Subject: Power clamp for our rental welding fixtures

Hello,

We rent out welding fixtures and robot grippers to car body shops. We need a pneumatic power clamp with a swinging arm to hold sheet parts. Our fixtures come back battered and go out to new crews, so the clamp must survive weld spatter, three shifts and careless hands. We would take 2,000 a year.

At 5 bar it must clamp with 160 N m, and hold 800 N m against the part. If the air fails, the part must stay held, and a fitter must be able to free it with a mallet. The arm carries 3 kg of tooling at 150 mm reach and swings either way in about a second. Each job needs a different opening, so it must be settable from 30 to 135 degrees without new parts. The air varies from 3 to 8 bar; the arm must still move its tooling at 3. The cell's controller needs a signal at both ends of the swing.

With the arm closed, keep it within 380 mm tall and 90 mm wide, without hose fittings or cable plugs, and under 5.5 kg.

It has to fit what we own:
- Brackets behind the clamp: four M8 on 45 mm across by 32 mm along, with an 8 H7 dowel midway in each column.
- Contact blocks on the arm: four holes 13.5 mm apart, 9 mm and 8 H7 in turn, the first 105 mm from the pivot.
- G1/4 air fittings to ISO 228.
- 24 V through a four-pole M12 A-coded connector to IEC 61076-2-101.

We can pay about €480 each. The maker is a machining shop. It can spend at most €120,000 on dies and moulds, and one fitter builds each clamp at a bench with hand tools and a small press.

Regards,
Fixture rental, purchasing

# The design

## What the loads ask for

160 N m at 150 mm is 1.07 kN on the sheet. The 800 N m hold is 5.33 kN there, and it must last without air. That hold sizes the steel; the 160 N m and the air pressure size the cylinder.

I use a 30 mm crank on the arm's shaft. It then needs 160/0.03 = 5,333 N to clamp and 26,667 N to hold.

## Finding a lock that needs no air

| Choice | Alternative, sized at the limits | Why it loses |
|---|---|---|
| Toggle on the crank | Cylinder pushing the crank directly: 5,333 N at 5 bar needs a 117 mm bore | Wider than 90 mm, and lets go without air |
| 50 mm bore | 40 mm bore, 16 mm rod: 528 N to open | Unlocking needs about 744 N |
| Rod of adjustable length | Stop screw through the cap, 51 mm of travel | 341 + 51 = 392 mm tall |
| Split head | One-piece head | The crank reaches 41 mm from the shaft's axis and can't pass a 34 mm bush seat |
| Cast arm | Arm milled from a 71 × 45.5 × 180 mm block | 4.6 kg of steel to buy and cut for each arm |

The shaft lies 37 mm ahead of the rod and the link is 37 mm long, so at dead centre the link lies square to the rod. The rod travels 1.5 mm further, until its collar meets the bush flange. A load on the arm then pushes the rod harder onto that stop.

**Clamping.** 5 bar gives 0.5 × 1,963 = 982 N. With friction of 0.1, the pins cost 0.1 × 13.5/37 and the rollers 0.1 × 7.5/12, together 0.099 of the link's force. At 0.15° before dead centre the link's slope is 0.065, so it pushes with 982/0.164 = 5,980 N. That is 179 N m, less 8 in the shaft bushes: about 171 N m before seal drag. The full force exists only in the last 0.4 mm at the tip, so contact blocks must be shimmed.

**Unlocking.** 5,333 × (1.5/37 + 0.099) = 744 N before seals, against 881 N on the rod side at 5 bar.

**By hand.** The locked clevis lifts a release pin by 6 mm. Knocking it home takes the clevis 4.5 mm below dead centre.

## Where 800 N m goes

The link pushes two rollers back onto hardened tracks, 13.3 kN each, so the piston rod carries no side load from it.

| Place | Working | Result |
|---|---|---|
| Link body | 26,667/(21 × 9.8) | 130 MPa |
| Crank pin, 12 mm | 13,333 × 4.7/170 | 369 MPa |
| Clevis pin, 15 mm | 13,333 × 10.3/331 | 415 MPa |
| Roller bush | 13,333/(15 × 8.1) | 110 MPa, rated 250 static |
| Roller on track | 1,590 N/mm on a 12 mm radius | about 2,200 MPa contact |
| Shaft bush | 13,600/(28 × 7.7) | 63 MPa |
| Shaft's 19 mm squares | √3 × 400,000/(0.208 × 19³) | 486 MPa |
| Arm legs, two of 12 × 24.5 | 5,333 × 114/2,401 | 253 MPa |

The shaft and arm caps are hardened to 42 HRC, where I allow 720 MPa. Plain flanged bronze bushes carry the shaft. They press in at the bench; loose needles would be hard to fit blind as the halves close.

The stop block ahead of the crank is picked from thicknesses 0.02 mm apart. It takes up the pins' play without machining at assembly.

## Changing the opening, keeping the closed point

The piston sits on an M10 spindle that screws into the hollow rod. The fitter opens and vents the clamp, removes the cap's G1/8 plug and turns the piston with a 6 mm key. The piston always ends on the cap and the locked position never moves. From 135° to 30° takes 50.9 mm, or 34 turns. A polyurethane pad brakes the thread.

The rod travels 86.2 mm. With the piston, both spigots and end gaps, that gives the 115 mm barrel.

Over the last 14 mm of opening, at any setting, the piston's spear enters a seal and the trapped air escapes past a needle. A polyurethane ring takes the remainder.

## Materials and processes at 2,000 a year

| Pieces | Material | Process, and what it asks |
|---|---|---|
| Two head shells | 6061-T6 | Forged, milled; parting at the seam, 3° draft |
| Barrel | 6063-T6 | Extruded with its bolt holes, fine bored |
| Bottom cap | 6061-T6 | Sawn square bar, turned, drilled |
| Piston; cushion needle | 6061-T6; brass | Turned, key sockets broached |
| Rod | C45 | Drilled, turned, ground, chromed |
| Clevis | 42CrMo4 | Turned, milled |
| Crank shaft | 42CrMo4 | Forged, turned, milled, hardened, ground |
| Arm, two caps | 42CrMo4 | Investment cast; milled only where they fit |
| Link | 16MnCr5 | Cut from plate, case hardened, ground |
| Rollers, toggle pins | 100Cr6 | Turned, hardened, ground |
| Tracks, stop block | O1 | Cut from plate, hardened, ground |
| Shaft bushes | Phosphor bronze | Turned from tube |
| Release pin, knob | 11SMnPb30 | Turned, zinc plated |
| Flag; blanking plate | DC01; 5052-H32 | Laser cut; the flag bent |
| Sensor cassette | PA6-GF30 V0 | Moulded, with one slide for the rail's slots |
| Release spring; junction board | Spring steel; FR4 | Coiled; etched and placed |

The price decides the forged shells and cast arm: dies cost money once, chips cost it 2,000 times. Mass decides aluminium for the head. The foot belongs wholly to the main shell, so no seam crosses the pressure space.

## Air, signals and wires

The cap's ports close the arm and the head's ports open it. Each end has two G1/4 ports, one of them plugged.

Switches, seals, rod and roller bushes, screws and plugs are bought standard parts. A steel flag on the clevis passes two inductive switches at 1 mm; they sense to 2 mm. "Closed" trips 0.5 mm past dead centre. The lower switch slides to suit the opening; to reach it, the fitter takes the clamp off its rear bracket and draws the cassette out.

Both leads stay inside the fixed head, so no cable flexes. The junction board is potted behind a screwed plate, and the M12 connector leaves at the side.

## Bench order and service

1. Fit the rod seal, bushes, tracks, dowels and stop block to the shells.
2. Pin the linkage, lay it with the release pin into the main shell, grease it and screw on the cover.
3. Bond the spindle into the piston, screw on the rod, pass it through the foot and screw it to the clevis.
4. Add the barrel and cap, and draw up four tie bolts.
5. Fit the potted cassette, then the arm, whose caps grip the shaft's squares.

Arm and cassette come off with screws from outside. The linkage is reached by removing the arm, cassette and cover.

## Check against the brief

| Target | Verdict |
|---|---|
| 160 N m at 5 bar | To be tested; about 171 N m before seals, in the last 0.4 mm |
| 800 N m, held without air | To be tested; arm caps 12 mm thick under their screws would reach an estimated 815 MPa locally, above my 720, so they are 14 mm thick there: 815 × (12/14)² = 599 MPa in bending, and 699 MPa even if the stress fell only in proportion to the thickness. The M8 × 25 screws hold 10 mm of thread in the arm, more than the 6.8 mm of a standard nut. Both stresses scale an estimate, so before release I must work out the caps as drawn, whether their screws at 20 N m keep them shut, the notch at the squares' 0.5 mm root radius, and the head shells |
| Freed by mallet | To be tested |
| 3 kg at 150 mm, moving at 3 bar | To be tested; estimated need up to 565 N, available 589 N. Missed after locking at 5 bar: opening needs 744 N and has 529 N |
| About a second each way | To be tested |
| 30 to 135°, no new parts | Met: after the 50.9 mm of setting, 53 mm of spindle is still in the rod, past its 20 mm thread; but the lower switch can be reset only with the cassette out |
| Height 380 mm | Met as drawn: 341 mm with the knob raised; to be checked again with the end lock, which has 39 mm to spare |
| Width 90 mm | Met as drawn: 77 mm over arm and connector; to be checked again with the wider foot that the larger bore needs |
| Mass 5.5 kg | To be weighed; the pieces as drawn add up to about 4.77 kg, and the end lock and the larger bore will add to that |
| Brackets, blocks, G1/4, M12 | Hole patterns and threads met as drawn: M8 on 45 × 32 mm with reamed 8 mm holes midway, arm holes 13.5 mm apart from 105 mm, G1/4 and M12 × 1; brackets open: a rear bracket may reach only 21.5 mm below its dowels, which leaves 1 mm of metal under a 9 mm hole for the lower M8, and 25.5 mm above them, where the head overhangs. I must ask the buyer how far theirs reach; a longer one needs a dowelled spacer plate that holds it clear of the cassette and the head |
| Signal at both ends | To be tested; "closed" must trip within the 1.5 mm between dead centre and the stop |
| Spatter, three shifts, careless hands | To be tested; wear and fatigue have to be worked out first, for a yearly number of strokes that I must ask of the buyer |
| €480, €120,000 tooling | Not costed; served by forged shells, a cast arm and stock switches; both sums must be worked out before release |
| One fitter, hand tools, small press | Not shown: the order above suits one fitter, but the forces of the press fits have to be worked out and the time tested, also for 2,000 a year |

I see three weak spots and accept none. An open arm may fall when vented. The cap needs an end lock that catches the piston's spear at every setting and lets go only to closing air; its release below 3 bar has to be tested. A clamp locked at 5 bar may not open if the supply has dropped to 3, where only 529 N is available; the mallet must then free it. The bore must grow to 63 mm: 0.3 × (3,117 − 201) = 875 N, against 744 N with the blocks shimmed for 160 N m. Both are before seals, and at a friction of 0.12 the need is 850 N, so opening at 3 bar must be tested. Mass and the loads at 8 bar must then be worked out again. The start at 3 bar has only 24 N in hand; the larger bore gives 0.3 × 3,117 = 935 N against the 565 N, before its seal's extra drag.

I haven't yet drawn the end lock or the larger bore into the model below, and I release no clamp until both are in.

design.py (build123d, millimetres) builds the pieces and their assembly, and ends with product, the parts list, where each made piece names the folder of its shop programs. Its other words: bodies: what moves as one, the first standing still; joins: how the copies of a body hold; joints: a tree, each at 0 in the pose drawn; after: joints that move first; holds_by: the pair that keeps a setting, or hand, or load; flexible: thin and springy; stops: copies that meet at the end of a range; loops: pins that close a linkage; couples: gears, screws, belts and cables; followers: pushed along until they touch; springs: their two ends; cables: drawn only; order: each copy with the way it comes from, and how far; show: about six seconds of the product at work; stands: false if it is held, hung or bolted down; mounted: what a wall, door or bench holds; in_place: wound, tied or threaded where it sits; yearly: how many are made in a year; spec: the ratings, loads, sizes and flows of such a product; drives: what moves each axis; tools: tool points with their payload. Part 1 of 2:

FILE: design.py
"""Pneumatic toggle-locking power clamp: bore 50, opening set from 30 to 135 degrees, 160 N m clamping, 800 N m holding."""
from collections import namedtuple
from functools import cache
from math import asin, atan2, cos, degrees, pi, radians, sin, sqrt, tan

from build123d import *


# Cylinder
BORE, BARREL_D, BARREL_L = 50, 55, 115
RIB_W, RIB_REACH, RIB_R = 11, 40, 3.5
TIE_PITCH, TIE_HOLE, TIE_SINK = 46.5, 6.6, 7  # pitch of ISO 15552 size 50
CAP_W, CAP_H, CAP_R, CAP_PORT_H = 64, 25, 4, 14
SPIGOT_D, SPIGOT_L, SPIGOT_ROOT, SPIGOT_LAND = 49.9, 6, 47.6, 2.5
BARREL_LEAD = (0.8, 2.4)  # an 18 degree mouth, wider than the piston's seal and clear of the spigots' O-rings
CORD, GLAND_W = 1.5, 2  # O-rings and their grooves
PORT_D, PORT_PITCH, PORT_DEPTH, PORT_STUD = 13.16, 1.337, 15, 12  # G1/4, ISO 228; full thread for the stud of ISO 1179, then the tap's lead
PLUG_D, PLUG_SEAT_D, PLUG_RING_T = 18, 19, 1.5  # DIN 908; its sealing ring lies in a spot face
AIR_D = 5
PISTON_D, PISTON_L = 49.5, 15.5
SEAL_ROOT, SEAL_W, SEAL_AT = 44, 4.15, 2.2
BAND_ROOT, BAND_W, BAND_AT = 47, 5, 8.5
ROD_D, ROD_COLLAR_D, ROD_COLLAR_L, ROD_FLATS = 16, 26, 10, 22  # the collar ends the closing stroke on the bush's flange
BUSH_D, BUSH_L, BUSH_FLANGE_D, BUSH_FLANGE_L = 22, 20, 28, 3  # ISO 2795
AIR_GAP = 0.5  # between piston and head, so that air reaches the piston's face
X_CORD, PACKING_W = 3.53, 4.5  # AS568 X-rings

# Opening angle: with the clamp open and vented, a key through the cap turns the piston, whose spindle screws out of the hollow rod.
# The piston always ends on the cap, and the closed position stays as it is: 3 turns give 120 degrees, 12 give 90, 23 give 60 and 34 give 30.
SPINDLE_D, SPINDLE_L, SPINDLE_SUNK, ROD_NUT_L = 10, 120, 16, 20  # too long to be screwed out of the rod
BRAKE_D, BRAKE_L, BRAKE_SQUEEZE, BRAKE_SCREW_D, BRAKE_SCREW_L = 4, 3, 0.4, 5, 5  # a pad pressed on the spindle keeps the setting
SETTING_KEY, SETTING_KEY_L = 6, 6
ACCESS_D, ACCESS_PITCH, ACCESS_STUD = 9.73, 0.907, 8  # G1/8, ISO 228
ACCESS_PLUG_D, ACCESS_RING_T, ACCESS_SEAT_D, ACCESS_SEAT = 14, 1, 15, 4.2

# Opening cushion: over the last 14 mm the piston's spear shuts the ports off, and the trapped air leaves past the needle.
# At a stroke a second with the rated tooling, under 0.2 J is left for the bumper. On closing, air lifts the cushion seal off its seat.
SPEAR_D, SPEAR_L, CUSHION_BORE, CUSHION_FLOOR = 16, 19, 18, 11.5
CUSHION_GROOVE_D, CUSHION_GROOVE_W, CUSHION_MOUTH, CUSHION_LAND = 22, 5.2, 20, 1.2
NEEDLE_THREAD, NEEDLE_PITCH, NEEDLE_HEAD_L, NEEDLE_SUNK, NEEDLE_KEY = 10, 1, 5.5, 1, 3
NEEDLE_D, NEEDLE_BODY_L, NEEDLE_ROOT, NEEDLE_SEAL_AT = 6, 9, 3.6, 12.3
NEEDLE_TIP, NEEDLE_CONE_L, NEEDLE_TAPER, NEEDLE_SEAT, BLEED_D, BLEED_Y = 1.5, 7, 5, 2, 2.5, 14  # half a turn open
BUMPER_BORE, BUMPER_D, BUMPER_L, BUMPER_SUNK, BUMPER_STRETCH = 34, 42, 3, 2, 1  # stretched 3% into its groove
VENT_W, VENT_DEPTH, VENT_PAST = 3, 3, 1  # a notch under the bumper lets air reach the piston's rim while it rests there

# Head: y forward of the rod, heights above the underside of the foot
HEAD_Z = CAP_H + BARREL_L
HEAD_H, HEAD_REAR, HEAD_NOSE, CHIN_H = 191, -48, 64, 92.5
CHEEK_X, BLOCK_X = 21, 32
REAR_R, NOSE_R, CHIN_R, EDGE_R, COVE_R = 38, 20, 18, 2.5, 2
DRAFT, FORGE_STOCK = 3, 1
FOOT_REAR, FOOT_FRONT, FOOT_H = -46, 42, 41
SPLIT_H, SPLIT_GAP = 34, 0.15  # the cover shell ends clear of the main shell's foot, on a bead of flange sealant
PAD_REAR, PAD_FRONT, PAD_LOW, PAD_TOP = -41, 37, 46, 94
SHOULDER_H, SHOULDER_DROP, SHOULDER_REAR, SHOULDER_FRONT = 95, 4, -26, 22
MOUNT_ACROSS, MOUNT_ALONG, MOUNT_D, MOUNT_DEPTH = 45, 32, 8, 12
DOWEL_ROW, SIDE_MID = 68.5, -2
KEY_H, KEY_W, KEY_DEPTH = 61, 12, 4
PORT_Y, PORT_H, SPOT_D, SPOT_DEPTH = 30, 33, 20, 0.5
FRONT_PORT_X, FRONT_PORT_H, RISER_Y, RISER_D = -10, 16, 16, 6
BALL_D, BALL_PRESS, BALL_SUNK = 6, 0.08, 4.5  # shuts the drilling that joins the side port to the riser
SLOT_W, SLOT_TOP = 20, 145
NOTCH_LOW, NOTCH_KNEE = 8.5, 20
WELL_LOW, WELL_Y = 20, -23  # room for the lower switch and the leads
BAY_X, BAY_Y = 14.2, -29  # room for the back of the connector
TICK_FROM, TICK_L, TICK_W, TICK_DEPTH, TICK_STEP = 35, 6, 1, 0.4, 30
ROOM_X, GUIDE_X, ROOM_TOP, GUIDE_LOW, GUIDE_TOP = 10, 18.5, 181, 60, 173
SHELL_SCREWS, SHELL_SCREW_X = [(46, 179), (-33, 166), (51, 104), (18.5, KEY_H)], 14
SHELL_DOWELS, DOWEL_D, DOWEL_L = [(29, 76), (-20, 181)], 6, 16
DOWEL_FLOAT = 1  # the cover has a hole for the first dowel, and for the second a slot that points at the first

# Toggle
SHAFT_Y, SHAFT_H, SQUARE = 37, 128, 19
OPENING, LEAST_OPENING, POSE = 135, 30, 79
CRANK_R, LINK_L, OVER_CENTRE = 30, 37, 1.5
CLEVIS_PIN_D, CRANK_PIN_D, PIN_PLAY = 15, 12, 0.03
LINK_R, LINK_T, FORK_GAP, FORK_X = 10.5, 9.8, 10, 9.5
HUB_R, CRANK_END_R, CRANK_FLOOR, FORK_R = 18, 11, 10, 1
JOURNAL_D, LAND_D, SHAFT_ROOT, SHAFT_SEAL_X = 28, 27.8, 25.6, 19.3
SQUARE_FROM, SQUARE_CORNERS, ROOT_R = 21.5, 26, 0.5
BEARING_D, BEARING_L, BEARING_PLAY, BEARING_PRESS, BEARING_LEAD = 34, 11.2, 0.04, 0.05, (0.5, 1)  # the shaft's bronze bushes; pressed in, they close by 0.03
THRUST_D, THRUST_T, THRUST_X = 38, 1.5, 9.6  # their flanges
ROLLER_D, ROLLER_W, ROLLER_X = 24, 9, 8.25
LINER_D, LINER_L, LINER_FLANGE_D, LINER_T = 17, 9, 23, 1  # the rollers' bushes, ISO 3547; their PTFE flanges face the shells
CLEVIS_D, CLEVIS_X, CLEVIS_TOP, CLEVIS_L, CLEVIS_SLOT, CLEVIS_FLAT = 25, 8, 12, 29, 12, 10.5
CLEVIS_STUD, STUD_PITCH, STUD_L, CLEVIS_PIN_L, CRANK_PIN_L, PIN_LEAD = 12, 1.5, 14, 36.2, 18.8, 0.3
# The locked toggle wedges the crank on the stop block. The block is drawn just touching; at assembly it is picked from grades 0.02 apart,
# 6.8 to 7.1 thick, so that it takes up the pins' play and 0.02 more.
STOP_T, STOP_W, STOP_L, STOP_R, STOP_POCKET_T = 6.9, 8, 30, 0.5, 7.2
TRACK_LOW, TRACK_LUG, TRACK_TOP, TRACK_BACK, LUG_BACK, TRACK_W = 64, 140, 170, -18, -24, 10
TRACK_TOP_R, TRACK_LOW_R = 4.5, 3.5  # the track's back corners clear the radii of its pocket
TRACK_SCREW_X, TRACK_SCREW_H, TRACK_SCREW_Y = 13.5, 151, -38

# Release button
KNOB_D, KNOB_L = 14, 3.8
STEM_D, COLLAR_D, COLLAR_L, GUIDE_D, PEG_D, BUTTON_LIFT, BUTTON_TRAVEL = 8, 14, 3, 10, 6, 6, 6.5
STEM_ROOT, STEM_CORD, STEM_GLAND_W, STEM_SEAL_AT = 6.2, 1, 1.3, 17.3  # a light wiper, squeezed 0.1
SPRING_D, SPRING_WIRE, SPRING_COILS, SPRING_FREE = 12, 0.8, 4, 25  # 9 N seated and 14 N raised

# Arm: z from the shaft toward the tip, y toward the work
ARM_L, ARM_X, ARM_OFFSET, TIP_W, TIP_H = 154, 35.5, 18, 20, 28
LEG_FRONT, LEG_BACK, LEG_X, HUB_X, HUB_HALF = -20, -44.5, 23.5, 22, 26
BRIDGE_LOW, BRIDGE_TOP, BRIDGE_FALL = 93, 108.5, 2.5
TIP_FIRST, TIP_PITCH = 105, 13.5
CAP_GAP, CAP_SEAT, CAP_BACK, CAP_HALF, EAR_R, ARM_SCREW_AT = 0.5, 14.5, 23.5, 10.5, 2, 19
BOSS_D, BOSS_L, BOSS_AT = 10.5, 1.5, 26
CAST_STOCK, CAST_R = 0.8, 1.2

# Sensor cassette, in the head's frame
WALL, STRIP_Y, STRIP_PLAY, MOULD_DRAFT = 2.5, -40.5, 0.2, 0.6
FLANGE_X, FLANGE_Y, FLANGE_TOP = 31.5, -51, 42
LEDGE_Y, LEDGE_LOW, LEDGE_TOP = -66, 31.5, 34.2
FLANGE_SCREW_H, PLATE_SCREW_H, PLATE_T, PLATE_HOLE = 38, 15, 1.5, 5.5
RAIL_X, RAIL_Y, RAIL_LOW, RAIL_TOP = -4.25, -26, 30, 140
SWITCH_L, SWITCH_W, SWITCH_T, SWITCH_EYE, SWITCH_SCREW, SWITCH_Y, SWITCH_GAP = 20, 12, 6.5, 5, 10, -32, 1
FLAG_T, FLAG_W, FLAG_DROP, FLAG_REACH, FLAG_FOOT, FLAG_SCREW_X, FLAG_PITCH = 1.5, 14, 22, 25, -7, -2.5, 6.5
VANE_FROM = 8  # from here on only the flag's lower half reaches out to the switches
# A switch trips when the vane's edge reaches the middle of its eye: 'closed' only past dead centre, 'open' just short of the bumper.
TRIP_CLOSED, TRIP_OPEN, SWITCH_TRIM = 0.5, 1, 2  # each switch can be set either way by the trim
BOARD_L, BOARD_W, BOARD_T, BOARD_X, BOARD_Y, BOARD_H, BOARD_PITCH = 42, 10, 1, -4, -45.2, 25.5, 34
INSERT_D, INSERT_L, SOCKET_X, SOCKET_T, MATED_L = 3.5, 4, -3, 2.9, 6.3
INLET_X, INLET_Y, INLET_H, INLET_WALL = 28, -39.3, 21, 3
INLET_D, INLET_PITCH, INLET_NOSE, INLET_TAIL = 12, 1, 10, 6.5  # M12 A-coded, IEC 61076-2-101; its whole nose stands clear of the side
INLET_FLATS, INLET_HEX_L, INLET_NUT_L = 15, 3.5, 2.5  # the nut lies against its pocket's floor and needs no spanner
POTTING_FACE, POTTING_BACK = -50.8, -37.5  # the resin covers board, plugs and the connector's back, and stops the window
LEAD_D, RIBBON_T, LEAD_X, LEAD_EXIT, LEAD_SIDE, LEAD_Y, LOOP_H = 2, 1, (5.5, -5.5), -3, 8.5, -36.5, 48

PRESS, SLIP = -0.03, 0.02  # holes for pins, against the pin's size
PITCH = {3: 0.5, 4: 0.7, 5: 0.8, 6: 1, 8: 1.25, 10: 1.5}
X, Y, Z = Vector(1, 0, 0), Vector(0, 1, 0), Vector(0, 0, 1)
ON_FLOOR = (Align.CENTER, Align.CENTER, Align.MIN)
SIDES = (-1, 1)
TO_REAR, TO_FRONT, DOWN = (90, 0, 0), (-90, 0, 0), (180, 0, 0)


def crank_pin(opening):
    return SHAFT_Y - CRANK_R * sin(radians(opening)), SHAFT_H + CRANK_R * cos(radians(opening))


def clevis_height(opening):
    y, h = crank_pin(opening)
    return h - sqrt(LINK_L**2 - y**2)


CLOSED_H, POSE_H, OPEN_H = clevis_height(0) + OVER_CENTRE, clevis_height(POSE), clevis_height(OPENING)
STROKE = CLOSED_H - OPEN_H
CAP_TOP = CAP_H + SPIGOT_L
BUSH_LOW = ROD_COLLAR_L - SPIGOT_L - AIR_GAP
ROD_L = CLOSED_H - CLEVIS_L - BUSH_LOW + ROD_COLLAR_L
BUTTON_H = CLOSED_H + CLEVIS_TOP - BUTTON_LIFT
SPRING_L = ROOM_TOP - BUTTON_H - COLLAR_L
FLANK = asin((HUB_R - CRANK_END_R) / CRANK_R)
FLANK_OUT, FLANK_UP = Y * cos(FLANK) + Z * sin(FLANK), Z * cos(FLANK) - Y * sin(FLANK)
FALL_BACK = LINK_L - sqrt(LINK_L**2 - OVER_CENTRE**2)  # of the crank, from dead centre to the lock
STOP_BACK = Vector(0, *crank_pin(0)) + FLANK_OUT * (CRANK_END_R - FALL_BACK + STOP_T) - FLANK_UP * STOP_W / 2
VEE = SQUARE / sqrt(2)
ARM_SCREW_X = (HUB_X + ARM_X) / 2
SWITCH_HEIGHTS = (OPEN_H + TRIP_OPEN - FLAG_DROP - FLAG_W / 2, clevis_height(0) + TRIP_CLOSED - FLAG_DROP)
SWITCH_SLIDE = clevis_height(LEAST_OPENING) - OPEN_H
FLAG_X = RAIL_X + SWITCH_T + SWITCH_GAP
TIES = [(i * TIE_PITCH / 2, j * TIE_PITCH / 2) for i in (-1, 1) for j in (-1, 1)]


# ---------------------------------------------------------------- features

Bore = namedtuple("Bore", "kind at along d depth drill drill_depth lead pitch")


def tapped(at, along, d, depth, pitch=None, lead=0.4):
    pitch = pitch or PITCH[d]
    return Bore("tap", Vector(at), along, d, depth, round(d - pitch + 0.01, 1), depth + round(1.6 * pitch, 1), lead, pitch)


def reamed(at, along, d, depth, lead=0.4):
    return Bore("ream", Vector(at), along, round(d, 2), depth, round(d - (0.2 if d < 13 else 0.5), 1), depth + 1, lead, None)


def drilled(at, along, d, depth, lead=0):
    return Bore("drill", Vector(at), along, d, depth, d, depth, lead, None)


def sunk(at, along, d, depth, lead=0):
    return Bore("sink", Vector(at), along, d, depth, d, depth, lead, None)


def port(at, along, reach, spot=None):
    """A G1/4 port, under a spot face (d, depth) if it has one, and its air way to a depth of reach."""
    seat = [sunk(at, along, *spot)] if spot else []
    sink = spot[1] if spot else 0
    return [*seat, tapped(Vector(at) + along * sink, along, PORT_D, PORT_DEPTH, PORT_PITCH),
            drilled(Vector(at) + along * (sink + PORT_DEPTH), along, AIR_D, reach - sink - PORT_DEPTH)]


def outline(corners):
    """A flat face through corners (u, v) or (u, v, radius)."""
    face = Face(Wire.make_polygon([c[:2] for c in corners]))
    for u, v, radius in (c for c in corners if len(c) == 3):
        face = face.fillet_2d(radius, [face.vertices().sort_by_distance((u, v, 0))[0]])
    return face if face.normal_at().Z > 0 else -face


def across(corners, x0, x1, mode=Mode.ADD):
    """A side profile (y, z), extruded from x0 to x1."""
    return extrude(Plane.YZ.offset(x0) * outline(corners), x1 - x0, dir=X, mode=mode)


def turned(corners, mode=Mode.ADD):
    """A profile (radius, z), revolved about z."""
    return revolve(Plane.XZ * outline(corners), Axis.Z, mode=mode)


def cut_holes(holes):
    """Holes with their lead-in chamfers and 140 degree points."""
    tools = []
    for h in holes:
        r, core = h.d / 2, h.drill / 2
        steps = [(0, 0), (r + h.lead, 0), (r, h.lead), (r, h.depth), (core, h.depth), (core, h.drill_depth)]
        steps.append((0, h.drill_depth + (0 if h.kind == "sink" else core * tan(radians(20)))))
        tools.append(Plane(h.at, z_dir=h.along) * Solid.revolve(Plane.XZ * outline(list(dict.fromkeys(steps))), 360, Axis.Z))
    add(tools, mode=Mode.SUBTRACT)


def ring_profile(bore, outside, length, lead=0.3):
    a, b = bore / 2, outside / 2
    return [(a + lead, 0), (b - lead, 0), (b, lead), (b, length - lead), (b - lead, length), (a + lead, length), (a, length - lead), (a, lead)]


def spigot_profile(z, way):
    """Pilot for the barrel, with its O-ring groove and lead-in."""
    r, root, land = SPIGOT_D / 2, SPIGOT_ROOT / 2, SPIGOT_LAND
    steps = [(0, 0), (r, 0), (r, land), (root, land), (root, land + GLAND_W), (r, land + GLAND_W), (r, SPIGOT_L - 0.5), (r - 0.5, SPIGOT_L), (0, SPIGOT_L)]
    return [(radius, z + way * height) for radius, height in steps]


# ---------------------------------------------------------------- head

UPPER = [(HEAD_REAR, 78, 5), (PAD_FRONT + 4, 78, 5), (PAD_FRONT + 4, CHIN_H, 3), (HEAD_NOSE, CHIN_H, CHIN_R),
         (HEAD_NOSE, HEAD_H + 0.5, NOSE_R), (HEAD_REAR, HEAD_H + 0.5, REAR_R)]
NOTCH = [(FOOT_REAR, NOTCH_LOW), (PAD_REAR, NOTCH_KNEE, 10), (PAD_REAR, SPLIT_H)]
MACHINED = [(FOOT_REAR, 0), *NOTCH, (FOOT_REAR, SPLIT_H), (FOOT_REAR, FOOT_H), (PAD_REAR, PAD_LOW), (PAD_REAR, PAD_TOP),
            (HEAD_REAR - 5, PAD_TOP), (HEAD_REAR - 5, HEAD_H), (HEAD_NOSE + 5, HEAD_H), (HEAD_NOSE + 5, PAD_TOP),
            (PAD_FRONT, PAD_TOP), (PAD_FRONT, PAD_LOW), (FOOT_FRONT, FOOT_H), (FOOT_FRONT, 0)]
WELL = [(-SLOT_W / 2, WELL_LOW, 3.5), (SLOT_W / 2, WELL_LOW, 3.5), (SLOT_W / 2, PAD_LOW), (-SLOT_W / 2, PAD_LOW)]
BAY = [(BAY_X, NOTCH_LOW, 3.5), (BLOCK_X + 8, NOTCH_LOW), (BLOCK_X + 8, FOOT_H), (BAY_X, FOOT_H)]
TRACK = [(-ROLLER_D / 2, TRACK_LOW), (-ROLLER_D / 2, TRACK_TOP), (LUG_BACK, TRACK_TOP, TRACK_TOP_R), (LUG_BACK, TRACK_LUG, 2),
         (TRACK_BACK + 1, TRACK_LUG, 2), (TRACK_BACK + 1, TRACK_LUG - 6), (TRACK_BACK, TRACK_LUG - 8), (TRACK_BACK, TRACK_LOW, TRACK_LOW_R)]
GUIDE = [(ROLLER_D / 2 + 0.1, GUIDE_LOW, 5.5), (ROLLER_D / 2 + 0.1, GUIDE_TOP, 5.5), (LUG_BACK, GUIDE_TOP, 5.5),
         (LUG_BACK, TRACK_LUG - 2, 5.5), (TRACK_BACK, TRACK_LUG - 8, 2), (TRACK_BACK, GUIDE_LOW, 5.5)]


def slot(centre, way, length, width):
    """Corners (y, z, radius) of a slot that lies along a way; length is that of its straight sides."""
    half, aside = way * (length + width) / 2, X.cross(way) * width / 2
    return [(p.Y, p.Z, width / 2 - 0.01) for p in (centre - half - aside, centre + half - aside, centre + half + aside, centre - half + aside)]


DOWEL_WAY = (Vector(0, *SHELL_DOWELS[0]) - Vector(0, *SHELL_DOWELS[1])).normalized()
DOWEL_SLOT = slot(Vector(0, *SHELL_DOWELS[1]), DOWEL_WAY, DOWEL_FLOAT, DOWEL_D + SLIP)
DOWEL_DEPTH = DOWEL_L / 2 + 0.3
STOP_POCKET = slot(STOP_BACK - FLANK_OUT * STOP_POCKET_T / 2, FLANK_UP, STOP_W, STOP_POCKET_T)
STOP_POCKET_X = STOP_L / 2 + 0.2


def room(side):
    """Room for the linkage, open to the rear through the sensor slot"""
    floor, half, behind = SPLIT_H + (1 if side < 0 else -12), CLEVIS_D / 2 + 0.5, STRIP_Y + WALL
    front, crown = SHAFT_Y + HUB_R + 2, SHAFT_H + CRANK_R + CRANK_END_R + 2.5
    return [(HEAD_REAR - 14, floor), (half, floor, 5.5), (half, 69, 10), (26.5, 98, 13), (front, 116.5, HUB_R + 2), (front, crown, 12),
            (22, crown, 8), (half, ROOM_TOP, 6), (-half, ROOM_TOP, 5.5), (-half, SLOT_TOP + 2, 2), (behind + 0.5, SLOT_TOP + 2, 5.5),
            (behind + 0.5, SLOT_TOP - SLOT_W / 2), (HEAD_REAR - 14, SLOT_TOP - SLOT_W / 2)]


def drafted(corners, x, edge):
    """One die's share of a forging, from the parting at the seam out to x."""
    with BuildPart() as half:
        extrude(Plane.YZ * outline(corners), abs(x), taper=DRAFT)
        if edge:
            fillet(half.faces().sort_by(Axis.X)[-1].edges(), edge)
    return half.part if x > 0 else half.part.mirror(Plane.YZ)


def block_outline(side):
    low = (-SPIGOT_L if side < 0 else SPLIT_H) - 3
    return [(FOOT_REAR - 3, low, 5), (FOOT_FRONT + 3, low, 5), (FOOT_FRONT + 3, PAD_LOW - 1, 5), (PAD_FRONT + 3, PAD_LOW + 6, 5),
            (PAD_FRONT + 3, SHOULDER_H - SHOULDER_DROP, 4), (SHOULDER_FRONT, SHOULDER_H, 40), (SHOULDER_REAR, SHOULDER_H, 40),
            (PAD_REAR - 3, SHOULDER_H - SHOULDER_DROP, 4), (PAD_REAR - 3, PAD_LOW + 6, 5), (FOOT_REAR - 3, PAD_LOW - 1, 5)]


@cache
def shell_forging(side):
    """Upper head and mounting block as the die leaves them; side -1 is the main shell."""
    block = drafted(block_outline(side), BLOCK_X + FORGE_STOCK, 2)
    with BuildPart() as cove:
        add(block)
        Box(2 * CHEEK_X, 4 * HEAD_NOSE, 2 * HEAD_H)
        fillet(cove.faces().filter_by_position(Axis.X, CHEEK_X, CHEEK_X + 0.01)[0].inner_wires()[0].edges(), COVE_R)
        across([(PAD_REAR - 0.5, 85), (PAD_FRONT + 0.2, 85), (PAD_FRONT + 0.2, 100), (PAD_REAR - 0.5, 100)], CHEEK_X - 1, CHEEK_X + 3, Mode.INTERSECT)
    with BuildPart() as forging:
        add(drafted(UPPER, CHEEK_X, EDGE_R))
        add(block)
        add(cove.part)
    return forging.part if side > 0 else forging.part.mirror(Plane.YZ)


def shell_holes(side):
    """A shell's drilled holes, by the face that they are made from."""
    out, column, face = X * side, side * MOUNT_ACROSS / 2, side * BLOCK_X
    fit, dowels = (PRESS, SHELL_DOWELS) if side < 0 else (SLIP, SHELL_DOWELS[:1])
    holes = {"seam": [reamed((0, *at), out, DOWEL_D + fit, DOWEL_DEPTH) for at in dowels], "side": [], "rear": [], "front": []}
    for name, y, along in (("rear", PAD_REAR, Y), ("front", PAD_FRONT, -Y)):
        holes[name] += [tapped((column, y, DOWEL_ROW + k * MOUNT_ALONG / 2), along, MOUNT_D, MOUNT_DEPTH) for k in (-1, 1)]
        holes[name].append(reamed((column, y, DOWEL_ROW), along, MOUNT_D, MOUNT_DEPTH))
    for k in (-1, 1):
        y = SIDE_MID + k * MOUNT_ACROSS / 2
        holes["side"].append(tapped((face, y, KEY_H - k * MOUNT_ALONG / 2), -out, MOUNT_D, MOUNT_DEPTH))
        holes["side"].append(reamed((face, y, KEY_H + k * MOUNT_ALONG / 2), -out, MOUNT_D, MOUNT_DEPTH))
    holes["rear"] += [tapped((column, FOOT_REAR, FLANGE_SCREW_H), Y, 4, 9, lead=0.2),
                      sunk((side * TRACK_SCREW_X, HEAD_REAR, TRACK_SCREW_H), Y, 7.5, TRACK_SCREW_Y - HEAD_REAR),
                      drilled((side * TRACK_SCREW_X, TRACK_SCREW_Y, TRACK_SCREW_H), Y, 4.5, LUG_BACK - TRACK_SCREW_Y + 1)]
    if side > 0:
        holes["side"] += [sunk((face, *at), -out, 11, BLOCK_X - SHELL_SCREW_X) for at in SHELL_SCREWS]
        holes["seam"] += [drilled((0, *at), out, 6.6, SHELL_SCREW_X + 1, 0.3) for at in SHELL_SCREWS]
        return holes
    holes["seam"] += [tapped((0, *at), out, 6, 14) for at in SHELL_SCREWS]
    holes["side"] += port((face, PORT_Y, PORT_H), X, FRONT_PORT_X - face, (SPOT_D, SPOT_DEPTH))
    holes["rear"] += [sunk((0, FOOT_REAR, PLATE_SCREW_H), Y, 7.5, PAD_REAR - FOOT_REAR), tapped((0, PAD_REAR, PLATE_SCREW_H), Y, 5, 11, lead=0)]
    holes["front"] += [*port((FRONT_PORT_X, FOOT_FRONT, FRONT_PORT_H), -Y, FOOT_FRONT - RISER_Y, (PLUG_SEAT_D, PLUG_RING_T)),
                       reamed((FRONT_PORT_X, FOOT_FRONT, PORT_H), -Y, BALL_D - BALL_PRESS, BALL_SUNK + 1),
                       drilled((FRONT_PORT_X, FOOT_FRONT, PORT_H), -Y, AIR_D, FOOT_FRONT - RISER_Y)]
    holes["foot"] = [*[tapped((*at, 0), Z, 6, 19) for at in TIES],
                     drilled((FRONT_PORT_X, RISER_Y, -SPIGOT_L), Z, RISER_D, SPIGOT_L + PORT_H + 1.5),
                     sunk((0, 0, -SPIGOT_L), Z, ROD_D + 0.5, SPIGOT_L + SPLIT_H + 2)]
    return holes


FLANGE_SEAT = sunk((0, 0, -SPIGOT_L), Z, BUSH_FLANGE_D + 0.5, SPIGOT_L + BUSH_LOW + BUSH_FLANGE_L)
BUSH_SEAT = sunk((0, 0, BUSH_LOW + BUSH_FLANGE_L), Z, BUSH_D, BUSH_L - BUSH_FLANGE_L + PACKING_W, 0.5)
THRUST_SEAT_D, THRUST_SEAT_X = THRUST_D + 0.4, THRUST_X + THRUST_T


def ticks():
    """Ends of the ticks that the arm's heel passes as it opens."""
    return [[(SHAFT_Y - r * sin(radians(a)), SHAFT_H + r * cos(radians(a))) for r in (TICK_FROM, TICK_FROM + TICK_L)]
            for a in range(TICK_STEP, OPENING, TICK_STEP)]


def shell(side):
    out = X * side
    with BuildPart() as half:
        add(shell_forging(side))
        if side < 0:
            across([(FOOT_REAR, 0), (FOOT_FRONT, 0), (FOOT_FRONT, SPLIT_H), (FOOT_REAR, SPLIT_H)], 0, BLOCK_X)
        else:
            split(bisect_by=Plane.XY.offset(SPLIT_H + SPLIT_GAP))
            across(DOWEL_SLOT, 0, DOWEL_DEPTH, Mode.SUBTRACT)
        across(MACHINED, -BLOCK_X, BLOCK_X, Mode.INTERSECT)
        with Locations((side * BLOCK_X, 0, KEY_H)):
            Box(2 * KEY_DEPTH, 2 * HEAD_NOSE, KEY_W, mode=Mode.SUBTRACT)
        across(room(side), 0, side * ROOM_X, Mode.SUBTRACT)
        across(GUIDE, 0, side * GUIDE_X, Mode.SUBTRACT)
        across(STOP_POCKET, 0, side * STOP_POCKET_X, Mode.SUBTRACT)
        cut_holes([sunk((side * ROOM_X, SHAFT_Y, SHAFT_H), out, THRUST_SEAT_D, THRUST_SEAT_X - ROOM_X),
                   sunk((side * THRUST_SEAT_X, SHAFT_Y, SHAFT_H), out, BEARING_D, CHEEK_X - ROOM_X, 0.5),
                   sunk((0, HEAD_REAR - 1, SLOT_TOP - SLOT_W / 2), Y, SLOT_W, SWITCH_Y - HEAD_REAR + 1),
                   sunk((0, 0, HEAD_H), -Z, STEM_D, HEAD_H - ROOM_TOP + 1)])
        with BuildSketch(Plane.YZ.offset(side * CHEEK_X)):
            for a, b in ticks():
                SlotCenterPoint((Vector(a) + Vector(b)) / 2, b, TICK_W)
        extrude(amount=-side * TICK_DEPTH, mode=Mode.SUBTRACT)
        if side < 0:
            turned(spigot_profile(0, -1))
            extrude(Plane.XZ.offset(-WELL_Y) * outline(WELL), WELL_Y - HEAD_REAR, mode=Mode.SUBTRACT)
            extrude(Plane.XZ.offset(-BAY_Y) * outline(BAY), BAY_Y - HEAD_REAR, mode=Mode.SUBTRACT)
            cut_holes([FLANGE_SEAT, BUSH_SEAT])
        cut_holes(sum(shell_holes(side).values(), []))
    return half.part


def make_main_shell():
    return shell(-1)


def make_cover_shell():
    return shell(1)


TRACK_HOLE = tapped((LUG_BACK, TRACK_SCREW_H, 0), X, 4, 7.5, lead=0.2)


def make_track():
    with BuildPart() as track:
        extrude(outline(TRACK), TRACK_W / 2, both=True)
        cut_holes([TRACK_HOLE])
    return track.part


def make_ring(bore, outside, length, lead=0.3):
    with BuildPart() as ring:
        turned(ring_profile(bore, outside, length, lead))
    return ring.part


ROLLER = (LINER_D, ROLLER_D - 0.02, ROLLER_W)


def make_roller():
    return make_ring(*ROLLER)


def bearing_profile():
    """From the flange's thrust face outward; the mouth leads the shaft's O-ring in."""
    (wide, long), bore, outside, flange = BEARING_LEAD, (JOURNAL_D + BEARING_PLAY) / 2, (BEARING_D + BEARING_PRESS) / 2, THRUST_D / 2
    return [(outside - 0.4, BEARING_L), (outside, BEARING_L - 1), (outside, THRUST_T), (flange, THRUST_T), (flange, 0),
            (bore + wide, 0), (bore, long), (bore, BEARING_L)]


def make_shaft_bush():
    with BuildPart() as bush:
        turned(bearing_profile())
    return bush.part


def make_stop_block():
    with BuildPart() as block:
        with BuildSketch():
            RectangleRounded(STOP_T, STOP_L, STOP_R)
        extrude(amount=STOP_W / 2, both=True)
    return block.part


def release_profile():
    stem, guide, top = STEM_D / 2 - 0.05, ROOM_TOP - BUTTON_TRAVEL - BUTTON_H, HEAD_H - BUTTON_H
    peg, end, low, high = PEG_D / 2 + 0.015, top + KNOB_L, STEM_SEAL_AT - STEM_GLAND_W / 2, STEM_SEAL_AT + STEM_GLAND_W / 2
    return [(0, 0), (COLLAR_D / 2, 0), (COLLAR_D / 2, COLLAR_L), (GUIDE_D / 2, COLLAR_L), (GUIDE_D / 2, guide), (stem, guide),
            (stem, low), (STEM_ROOT / 2, low), (STEM_ROOT / 2, high), (stem, high), (stem, top), (peg, top), (peg, end - 0.4), (peg - 0.4, end), (0, end)]


def make_release_pin():
    with BuildPart() as pin:
        turned(release_profile())
    return pin.part


def make_release_knob():
    return make_ring(PEG_D, KNOB_D, KNOB_L)


def make_release_spring():
    with BuildPart() as spring:
        Cylinder(SPRING_D / 2, SPRING_L, align=ON_FLOOR)
        Cylinder(SPRING_D / 2 - SPRING_WIRE, SPRING_L, align=ON_FLOOR, mode=Mode.SUBTRACT)
    return spring.part


# ---------------------------------------------------------------- cylinder

def barrel_section(bore):
    with BuildSketch() as section:
        Circle(BARREL_D / 2)
        for angle in (45, -45):
            RectangleRounded(2 * RIB_REACH, RIB_W, RIB_R, rotation=angle)
        fillet([v for v in section.vertices() if abs(Vector(v).length - BARREL_D / 2) < 0.01 and abs(v.X * v.Y) > 1], 1.5)
        Circle(bore / 2, mode=Mode.SUBTRACT)
        with Locations(*TIES):
            Circle(TIE_HOLE / 2, mode=Mode.SUBTRACT)
    return section.sketch


def make_barrel():
    wide, long = BARREL_LEAD
    with BuildPart() as barrel:
        extrude(barrel_section(BORE - 2), BARREL_L)
        turned([(0, 0), (BORE / 2 + wide, 0), (BORE / 2, long), (BORE / 2, BARREL_L - long), (BORE / 2 + wide, BARREL_L), (0, BARREL_L)], Mode.SUBTRACT)
    return barrel.part


CUSHION_SEAT = CAP_TOP - CUSHION_LAND - CUSHION_GROOVE_W
BUMPER_GROOVE = (BUMPER_BORE + BUMPER_STRETCH, BUMPER_D + BUMPER_STRETCH)
VENT = [(BUMPER_GROOVE[0] / 2 - VENT_PAST + VENT_W / 2, 0), (BUMPER_GROOVE[1] / 2 + VENT_PAST - VENT_W / 2, 0)]
CAP_AIR_L = (CAP_W - CUSHION_BORE) / 2 + 1
NEEDLE_AT = Vector(0, CAP_W / 2, CAP_PORT_H)
NEEDLE_BORE = reamed(NEEDLE_AT - Y * 11, -Y, NEEDLE_D, 7.5)
CAP_HOLES = {
    "ties": [*[sunk((*at, 0), Z, 11, TIE_SINK, 0.3) for at in TIES], *[drilled((*at, TIE_SINK), Z, TIE_HOLE, CAP_H - TIE_SINK + 0.5) for at in TIES]],
    "access": [sunk((0, 0, 0), Z, ACCESS_SEAT_D, ACCESS_SEAT), tapped((0, 0, ACCESS_SEAT), Z, ACCESS_D, CUSHION_FLOOR - ACCESS_SEAT, ACCESS_PITCH)],
    "side port": port((-CAP_W / 2, 0, CAP_PORT_H), X, CAP_AIR_L),
    "rear port": port((0, -CAP_W / 2, CAP_PORT_H), Y, CAP_AIR_L, (PLUG_SEAT_D, PLUG_RING_T)),
    "needle": [tapped(NEEDLE_AT, -Y, NEEDLE_THREAD, 9, NEEDLE_PITCH), NEEDLE_BORE, drilled(NEEDLE_AT - Y * 19.5, -Y, NEEDLE_SEAT, 4)],
    "bleed": [drilled((0, BLEED_Y, CAP_TOP), -Z, BLEED_D, CAP_TOP - CAP_PORT_H - 1)],
}


def make_bottom_cap():
    bore, groove, mouth, lip = CUSHION_BORE / 2, CUSHION_GROOVE_D / 2, CUSHION_MOUTH / 2, CAP_TOP - CUSHION_LAND
    inner, outer, floor = BUMPER_GROOVE[0] / 2, BUMPER_GROOVE[1] / 2, CAP_TOP - BUMPER_SUNK
    with BuildPart() as cap:
        with BuildSketch():
            RectangleRounded(CAP_W, CAP_W, CAP_R)
        extrude(amount=CAP_H)
        turned(spigot_profile(CAP_H, 1))
        turned([(0, CUSHION_FLOOR), (bore, CUSHION_FLOOR), (bore, CUSHION_SEAT), (groove, CUSHION_SEAT), (groove, lip), (mouth, lip),
                (mouth, CAP_TOP), (0, CAP_TOP)], Mode.SUBTRACT)
        turned([(inner, floor), (outer, floor), (outer, CAP_TOP), (inner, CAP_TOP)], Mode.SUBTRACT)
        with BuildSketch(Plane.XY.offset(CAP_TOP)):
            SlotCenterPoint((Vector(VENT[0]) + Vector(VENT[1])) / 2, VENT[1], VENT_W)
        extrude(amount=-VENT_DEPTH, mode=Mode.SUBTRACT)
        for holes in CAP_HOLES.values():
            cut_holes(holes)
    return cap.part


def stud_profile(d, pitch, length):
    """A threaded end from its shoulder: relief, thread and chamfer, as (radius, distance)."""
    root = round(d / 2 - 0.75 * pitch, 1)
    return [(root, 0), (root, 2 * pitch), (d / 2, 2 * pitch), (d / 2, length - (d / 2 - root)), (root, length)]


def socket_pilot(z, key, depth):
    """The hole that a hexagon socket is broached from, with room for the chips."""
    return drilled((0, 0, z), Z, key + 0.1, depth + 1.5)


def cut_socket(z, key, depth):
    cut_holes([socket_pilot(z, key, depth)])
    key_socket(key, z + depth, depth)


def needle_profile():
    """From the keyed end to the tip."""
    head, body, root, tip = NEEDLE_THREAD / 2, NEEDLE_D / 2 - 0.05, NEEDLE_ROOT / 2, NEEDLE_TIP / 2
    low, high, end = NEEDLE_SEAL_AT - GLAND_W / 2, NEEDLE_SEAL_AT + GLAND_W / 2, NEEDLE_HEAD_L + NEEDLE_BODY_L
    return [(0, 0), (head, 0), (head, NEEDLE_HEAD_L - 0.7), (head - 0.7, NEEDLE_HEAD_L), (body, NEEDLE_HEAD_L), (body, low), (root, low), (root, high),
            (body, high), (body, end - 0.3), (body - 0.3, end), (tip + NEEDLE_CONE_L * tan(radians(NEEDLE_TAPER)), end),
            (tip, end + NEEDLE_CONE_L), (0, end + NEEDLE_CONE_L)]


def make_cushion_needle():
    with BuildPart() as needle:
        turned(needle_profile())
        cut_socket(0, NEEDLE_KEY, NEEDLE_KEY)
    return needle.part


SPEAR_TIP = -PISTON_L - SPEAR_L
PISTON_THREAD = tapped((0, 0, 0), -Z, SPINDLE_D, SPINDLE_SUNK + 2.5, lead=0.3)


def piston_profile():
    r, spear = PISTON_D / 2, SPEAR_D / 2
    grooves = [p for root, w, at in ((SEAL_ROOT, SEAL_W, SEAL_AT), (BAND_ROOT, BAND_W, BAND_AT))
               for p in ((r, -at), (root / 2, -at), (root / 2, -at - w), (r, -at - w))]
    return [(0, 0), (r - 0.5, 0), (r, -0.5), *grooves, (r, 0.5 - PISTON_L), (r - 0.5, -PISTON_L),
            (spear, -PISTON_L), (spear, SPEAR_TIP + 2), (spear - 0.7, SPEAR_TIP), (0, SPEAR_TIP)]


def make_piston():
    with BuildPart() as piston:
        turned(piston_profile())
        cut_holes([PISTON_THREAD])
        cut_socket(SPEAR_TIP, SETTING_KEY, SETTING_KEY_L)
    return piston.part


ROD_THREAD = tapped((0, 0, ROD_L), -Z, CLEVIS_STUD, STUD_L + 3, STUD_PITCH, 0.2)._replace(drill_depth=ROD_L - ROD_NUT_L)  # drilled on, as the spindle's room
ROD_NUT = tapped((0, 0, 0), Z, SPINDLE_D, ROD_NUT_L, lead=0.3)
BRAKE_AT = Vector(0, BRAKE_SQUEEZE - SPINDLE_D / 2 - BRAKE_L, ROD_COLLAR_L / 2)  # where the screw bears on the pad
BRAKE_HOLE = tapped((0, -ROD_COLLAR_D / 2, BRAKE_AT.Z), Y, BRAKE_SCREW_D, 6.8, lead=0)._replace(drill_depth=ROD_COLLAR_D / 2 - 3)
ROD_GROUND = ROD_D - 0.06  # under the chrome


def rod_profile(d=ROD_GROUND):
    collar, end = ROD_COLLAR_D / 2, ROD_D / 2 - 0.7
    return [(0, 0), (collar - 0.3, 0), (collar, 0.3), (collar, ROD_COLLAR_L - 0.3), (collar - 0.3, ROD_COLLAR_L), (d / 2, ROD_COLLAR_L),
            (d / 2, ROD_L - (d / 2 - end) * 3), (end, ROD_L), (0, ROD_L)]


def make_rod():
    with BuildPart() as rod:
        turned(rod_profile())
        Box(ROD_FLATS, 2 * ROD_COLLAR_D, ROD_L, align=ON_FLOOR, mode=Mode.INTERSECT)
        cut_holes([ROD_THREAD, ROD_NUT, BRAKE_HOLE])
    return rod.part


# ---------------------------------------------------------------- toggle

FLAG_HOLES = [tapped((FLAG_SCREW_X, -CLEVIS_FLAT, k * FLAG_PITCH / 2 - FLAG_DROP), Y, 3, 6, lead=0.2) for k in (-1, 1)]
CLEVIS_HOLE, CRANK_HOLE = (reamed((x, 0, z), -X, d + PRESS, 2 * x + 0.5, 0.3)._replace(drill_depth=2 * x + 0.5)
                           for x, z, d in ((CLEVIS_X, 0, CLEVIS_PIN_D), (FORK_X, CRANK_R, CRANK_PIN_D)))
LINK_EYES = [sunk((x, 0, LINK_T / 2), -Z, d + PIN_PLAY, LINK_T, 0.3) for x, d in ((0, CLEVIS_PIN_D), (LINK_L, CRANK_PIN_D))]


def cut_fork(floor):
    """The gap for the link, open upward."""
    half = FORK_GAP / 2
    gap = [(-half, floor, FORK_R), (half, floor, FORK_R), (half, 2 * CRANK_R), (-half, 2 * CRANK_R)]
    extrude(Plane.XZ * outline(gap), 2 * HUB_R, both=True, mode=Mode.SUBTRACT)


def clevis_profile():
    r = CLEVIS_D / 2
    stud = [(radius, -CLEVIS_L - z) for radius, z in reversed(stud_profile(CLEVIS_STUD, STUD_PITCH, STUD_L))]
    return [(0, -CLEVIS_L - STUD_L), *stud, (r - 0.5, -CLEVIS_L), (r, 0.5 - CLEVIS_L), (r, CLEVIS_TOP), (0, CLEVIS_TOP)]


def make_clevis():
    with BuildPart() as clevis:
        turned(clevis_profile())
        with Locations((0, CLEVIS_D - CLEVIS_FLAT, 0)):
            Box(2 * CLEVIS_X, 2 * CLEVIS_D, 4 * CLEVIS_L, mode=Mode.INTERSECT)
        cut_fork(-CLEVIS_SLOT)
        cut_holes([CLEVIS_HOLE, *FLAG_HOLES])
    return clevis.part


def make_clevis_pin():
    return make_pin(CLEVIS_PIN_D, CLEVIS_PIN_L, PIN_LEAD)


def make_crank_pin():
    return make_pin(CRANK_PIN_D, CRANK_PIN_L, PIN_LEAD)


def make_link():
    with BuildPart() as link:
        with BuildSketch():
            SlotCenterPoint((LINK_L / 2, 0), (LINK_L, 0), 2 * LINK_R)
        extrude(amount=LINK_T / 2, both=True)
        cut_holes(LINK_EYES)
    return link.part


def crank_web(stock=0):
    """Hub and pin eye, joined by their common tangents."""
    hub, end, rise, run = HUB_R + stock, CRANK_END_R + stock, sin(FLANK), cos(FLANK)
    with BuildSketch() as web:
        with BuildLine():
            low = ThreePointArc((-hub * run, hub * rise), (0, -hub), (hub * run, hub * rise))
            high = ThreePointArc((end * run, CRANK_R + end * rise), (0, CRANK_R + end), (-end * run, CRANK_R + end * rise))
            Line(low @ 1, high @ 0)
            Line(high @ 1, low @ 0)
        make_face()
    return web.sketch


JOURNAL_GROUND = JOURNAL_D - 0.02


def journal_profile(d=JOURNAL_GROUND):
    """One end of the shaft from the web outward, as (radius, x)."""
    land, root, corners = LAND_D / 2, SHAFT_ROOT / 2, SQUARE_CORNERS / 2
    low, high = SHAFT_SEAL_X - GLAND_W / 2, SHAFT_SEAL_X + GLAND_W / 2
    return [(0, FORK_X), (d / 2, FORK_X), (d / 2, low), (root, low), (root, high), (land, high),
            (land, SQUARE_FROM - 0.4), (land - 0.4, SQUARE_FROM), (corners, SQUARE_FROM), (corners, ARM_X - 0.5), (corners - 0.5, ARM_X), (0, ARM_X)]


SQUARE_END = [(VEE, 0), (0, VEE), (-VEE, 0), (0, -VEE)]


def make_crank_shaft():
    with BuildPart() as shaft:
        revolve(outline([(x, r) for r, x in journal_profile()]), Axis.X)
        flat = outline([(SQUARE_FROM, SQUARE / 2, ROOT_R), (ARM_X, SQUARE / 2), (ARM_X, HUB_R), (SQUARE_FROM, HUB_R)])
        for angle in range(45, 360, 90):
            extrude(flat.rotate(Axis.X, angle), HUB_R, both=True, mode=Mode.SUBTRACT)
        mirror(about=Plane.YZ)
        extrude(Plane.YZ * crank_web(), FORK_X, both=True)
        cut_fork(CRANK_FLOOR)
        cut_holes([CRANK_HOLE])
    return shaft.part


def make_flag():
    outer = FLAG_X + FLAG_T
    with BuildPart() as flag:
        extrude(outline([(FLAG_FOOT, 0), (outer, 0, 2 * FLAG_T), (outer, -FLAG_REACH), (FLAG_X, -FLAG_REACH),
                         (FLAG_X, -FLAG_T, FLAG_T), (FLAG_FOOT, -FLAG_T)]), FLAG_W / 2, both=True)
        across([(-VANE_FROM, 0, 1), (-VANE_FROM, FLAG_W), (-2 * FLAG_REACH, FLAG_W), (-2 * FLAG_REACH, 0)], 0, ROOM_X, Mode.SUBTRACT)
        cut_holes([sunk((FLAG_SCREW_X, 0, k * FLAG_PITCH / 2), -Y, 3.4, FLAG_T) for k in (-1, 1)])
    return flag.part


# ---------------------------------------------------------------- arm

TIP_BACK = -ARM_OFFSET - TIP_H
TIP_HOLES = [(reamed if k % 2 else drilled)((0, TIP_BACK, TIP_FIRST + k * TIP_PITCH), Y, 8 if k % 2 else 9, TIP_H + 0.5, 0.3) for k in range(4)]
BOSS_HOLES = [tapped((k * ARM_SCREW_X, LEG_BACK - BOSS_L, BOSS_AT), Y, 5, 8) for k in (-1, 1)]

HUB_HOLES = [tapped((i * ARM_SCREW_X, -CAP_GAP, j * ARM_SCREW_AT), -Y, 8, 13.5) for i in (-1, 1) for j in (-1, 1)]
CAP_SCREW_HOLES = [drilled((0, CAP_GAP, k * ARM_SCREW_AT), Y, 9, CAP_SEAT + CAST_STOCK) for k in (-1, 1)]


@cache
def arm_casting():
    front, back, split, vee = CAST_STOCK - ARM_OFFSET, TIP_BACK - CAST_STOCK, CAST_STOCK - CAP_GAP, VEE - CAST_STOCK * sqrt(2)
    fork = [(TIP_W / 2, ARM_L, 1.5), (TIP_W / 2, BRIDGE_TOP, 7), (ARM_X, BRIDGE_TOP - BRIDGE_FALL, 5), (ARM_X, -2 * HUB_HALF), (HUB_X, -2 * HUB_HALF),
            (HUB_X, HUB_HALF + 12, 10), (LEG_X, HUB_HALF + 20, 10), (LEG_X, BRIDGE_LOW, 6)]
    with BuildPart() as casting:
        across([(split, -HUB_HALF, 1.5), (split, HUB_HALF, 1.5), (LEG_FRONT, HUB_HALF, 10), (LEG_FRONT, BRIDGE_LOW - 1, 3), (front, BRIDGE_LOW + 3, 3),
                (front, ARM_L + 5), (back, ARM_L + 5), (back, BRIDGE_LOW + 3, 3), (LEG_BACK, BRIDGE_LOW - 1, 3), (LEG_BACK, -2, 35), (-20.5, -HUB_HALF, 30)],
               -2 * ARM_X, 2 * ARM_X)
        extrude(Plane.XZ * outline(fork + [(-x, *rest) for x, *rest in reversed(fork)]), ARM_L, both=True, mode=Mode.INTERSECT)
        rims = [e for e in casting.edges() if abs(e.center().X) > ARM_X - 0.01 or e.center().Z > BRIDGE_TOP - 7]
        fillet([e for e in rims if abs(e.tangent_at(0.5).Y) < 0.99 or e.center().Z < BRIDGE_LOW], CAST_R)
        across([(-vee, 0, 1.5), (CAST_STOCK, vee + CAST_STOCK), (CAST_STOCK, -vee - CAST_STOCK)], -ARM_X, ARM_X, Mode.SUBTRACT)
        with BuildSketch(Plane.XZ.offset(-LEG_BACK)):
            with Locations((-ARM_SCREW_X, BOSS_AT), (ARM_SCREW_X, BOSS_AT)):
                Circle(BOSS_D / 2)
        extrude(amount=BOSS_L + CAST_STOCK)
    return casting.part


def make_arm():
    with BuildPart() as arm:
        add(arm_casting())
        across([(-CAP_GAP, -2 * HUB_HALF), (-CAP_GAP, CAP_GAP - VEE), (-VEE, 0), (-CAP_GAP, VEE - CAP_GAP), (-CAP_GAP, 2 * HUB_HALF),
                (-ARM_OFFSET, 2 * HUB_HALF), (-ARM_OFFSET, ARM_L + 5), (TIP_BACK, ARM_L + 5), (TIP_BACK, -2 * HUB_HALF)],
               -2 * ARM_X, 2 * ARM_X, Mode.INTERSECT)
        cut_holes(TIP_HOLES + BOSS_HOLES + HUB_HOLES)
    return arm.part


def arm_cap_casting():
    split, seat, vee = CAP_GAP - CAST_STOCK, CAP_SEAT + CAST_STOCK, VEE - CAST_STOCK * sqrt(2)
    half = [(split, vee - split, 1), (split, HUB_HALF, 1), (seat, HUB_HALF, 1), (seat, CAP_HALF + CAST_STOCK, EAR_R), (CAP_BACK, CAP_HALF + CAST_STOCK, 1)]
    with BuildPart() as casting:
        across([(vee, 0, 1.5), *half, *[(y, -z, r) for y, z, r in reversed(half)]], HUB_X - ARM_SCREW_X, ARM_X - ARM_SCREW_X)
        fillet([e for f in casting.faces().filter_by(Axis.X) for e in f.edges()], 0.6)
    return casting.part


def make_arm_cap():
    half = [(CAP_GAP, VEE - CAP_GAP), (CAP_GAP, HUB_HALF + 1), (CAP_SEAT, HUB_HALF + 1), (CAP_SEAT, CAP_HALF, EAR_R), (CAP_BACK + 1, CAP_HALF)]
    with BuildPart() as cap:
        add(arm_cap_casting())
        across([(VEE, 0), *half, *[(y, -z, *rest) for y, z, *rest in reversed(half)]], -ARM_X, ARM_X, Mode.INTERSECT)
        cut_holes(CAP_SCREW_HOLES)
    return cap.part


# ---------------------------------------------------------------- sensor cassette

NECK_TOP = FLANGE_TOP + STRIP_Y - FOOT_REAR
CASSETTE_FRONT = [(FLANGE_Y, FLANGE_TOP - 0.1), (FOOT_REAR, FLANGE_TOP), (STRIP_Y, NECK_TOP)]
CORING = [(-18, -8), (-3, 18)]  # hollows behind the flange
RAIL_LEAN = 20 * tan(radians(MOULD_DRAFT))
RAIL_PLAN = [(RAIL_X + RAIL_LEAN, SWITCH_Y - 20), (RAIL_X - RAIL_LEAN, SWITCH_Y + 20),
             (RAIL_X - WALL + RAIL_LEAN, SWITCH_Y + 20), (RAIL_X - WALL - RAIL_LEAN, SWITCH_Y - 20)]
RAIL_SLOTS = [(SWITCH_HEIGHTS[0] - SWITCH_SCREW - SWITCH_TRIM, SWITCH_SLIDE + 2 * SWITCH_TRIM), (SWITCH_HEIGHTS[1] - SWITCH_SCREW - SWITCH_TRIM, 2 * SWITCH_TRIM),
              (SWITCH_HEIGHTS[1] - SWITCH_L - 3.5, 5.5)]  # start and length, for both switches and the upper one's lead
FACE, POCKET_FLOOR, POCKET_TOP, BAY_BACK = Plane.XZ.offset(-FLANGE_Y), PAD_REAR - WALL, LEDGE_LOW - 0.4, BAY_Y - STRIP_PLAY
INLET_LEAN = (INLET_Y + INLET_FLATS / 2 - FLANGE_Y) * tan(radians(MOULD_DRAFT))
ON_BOARD = Location((BOARD_X, BOARD_Y, BOARD_H), TO_REAR)
ON_SOCKET = ON_BOARD * Location((SOCKET_X - BOARD_X, 0, BOARD_T + SOCKET_T / 2)) * Plane.YZ.location
ON_PLUGS = [ON_BOARD * Location((x - BOARD_X, 0, 0), DOWN) for x in LEAD_X]
ON_INLET = Location((INLET_X + INLET_LEAN, INLET_Y, INLET_H), (0, 90, 0))
ON_INLET_NUT = Location((INLET_X - INLET_WALL - INLET_LEAN, INLET_Y, INLET_H), (0, -90, 0))
RIBBON_X, RIBBON_Y = INLET_X + INLET_LEAN - INLET_TAIL, FLANGE_Y + 1.7
RIBBON = [(RIBBON_X, INLET_Y, INLET_H, -X), (RIBBON_X - 3, INLET_Y - 3, INLET_H, -Y), (RIBBON_X - 3, RIBBON_Y + 3, INLET_H + 1, -Y),
          (RIBBON_X - 6, RIBBON_Y, INLET_H + 2, 0.3 * Z - X), (SOCKET_X + MATED_L, BOARD_Y - BOARD_T - SOCKET_T / 2, BOARD_H, -X)]


def window(back):
    """The way for the switches' plugs, from the pocket's floor to y = back"""
    with BuildSketch(Plane.XZ.offset(-POCKET_FLOOR)) as opening:
        with Locations((sum(LEAD_X) / 2, BOARD_H)):
            RectangleRounded(17, 8, 1)
    extrude(opening.sketch, POCKET_FLOOR - back)


def board_pocket():
    """The room for the board, round its bosses, and the deeper bay behind the connector"""
    low, right = NOTCH_LOW + WALL, INLET_X - INLET_WALL

    def sink(left, floor):
        extrude(FACE * outline([(left, low, 1.5), (right, low, 1.5), (right, POCKET_TOP, 1.5), (left, POCKET_TOP, 1.5)]), FLANGE_Y - floor, taper=MOULD_DRAFT)

    with BuildPart() as pocket:
        sink(WALL - FLANGE_X, POCKET_FLOOR)
        across([(FOOT_REAR - WALL, NOTCH_LOW), (POCKET_FLOOR, NOTCH_KNEE), (POCKET_FLOOR, NOTCH_LOW)], -FLANGE_X, FLANGE_X, Mode.SUBTRACT)
        sink(BAY_X + 0.3 + WALL, BAY_BACK - WALL)
        with Locations(Plane((0, FLANGE_Y, PLATE_SCREW_H), z_dir=Y)):
            Cone(5, 5.2, 10, align=ON_FLOOR, mode=Mode.SUBTRACT)
        with Locations(*[Plane((BOARD_X + k * BOARD_PITCH / 2, BOARD_Y, BOARD_H), z_dir=Y) for k in SIDES]):
            Cylinder(INSERT_D, 2, align=ON_FLOOR, mode=Mode.SUBTRACT)
    return pocket.part


def cassette_hollows():
    """The pocket, the window, the recess for the connector's hexagon and the screw holes"""
    with BuildPart() as hollows:
        add(board_pocket())
        window(PAD_REAR)
        with Locations(Plane((0, FLANGE_Y, PLATE_SCREW_H), z_dir=Y)):
            Cone(2.85, 2.7, 10, align=ON_FLOOR)
        with Locations(*[Plane((BOARD_X + k * BOARD_PITCH / 2, BOARD_Y, BOARD_H), z_dir=Y) for k in SIDES]):
            Cylinder(INSERT_D / 2, PAD_REAR - BOARD_Y, align=ON_FLOOR)
        with Locations(*[Plane((k * MOUNT_ACROSS / 2, FLANGE_Y, FLANGE_SCREW_H), z_dir=Y) for k in SIDES]):
            Cone(2.3, 2.2, FOOT_REAR - FLANGE_Y, align=ON_FLOOR)
        extrude(FACE * outline([(INLET_X, 0), (BLOCK_X + 2, 0), (BLOCK_X + 2, POCKET_TOP), (INLET_X, POCKET_TOP, 1.5)]), FLANGE_Y - BAY_BACK, taper=MOULD_DRAFT)
    return hollows.part


def rail_slots():
    with BuildSketch(Plane.YZ) as slots:
        for start, length in RAIL_SLOTS:
            SlotCenterPoint((SWITCH_Y, start + length / 2), (SWITCH_Y, start), 3.4)
    return slots.sketch


INLET_HOLE = sunk((INLET_X + 0.5, INLET_Y, INLET_H), -X, INLET_D + 0.1, INLET_WALL + 1)
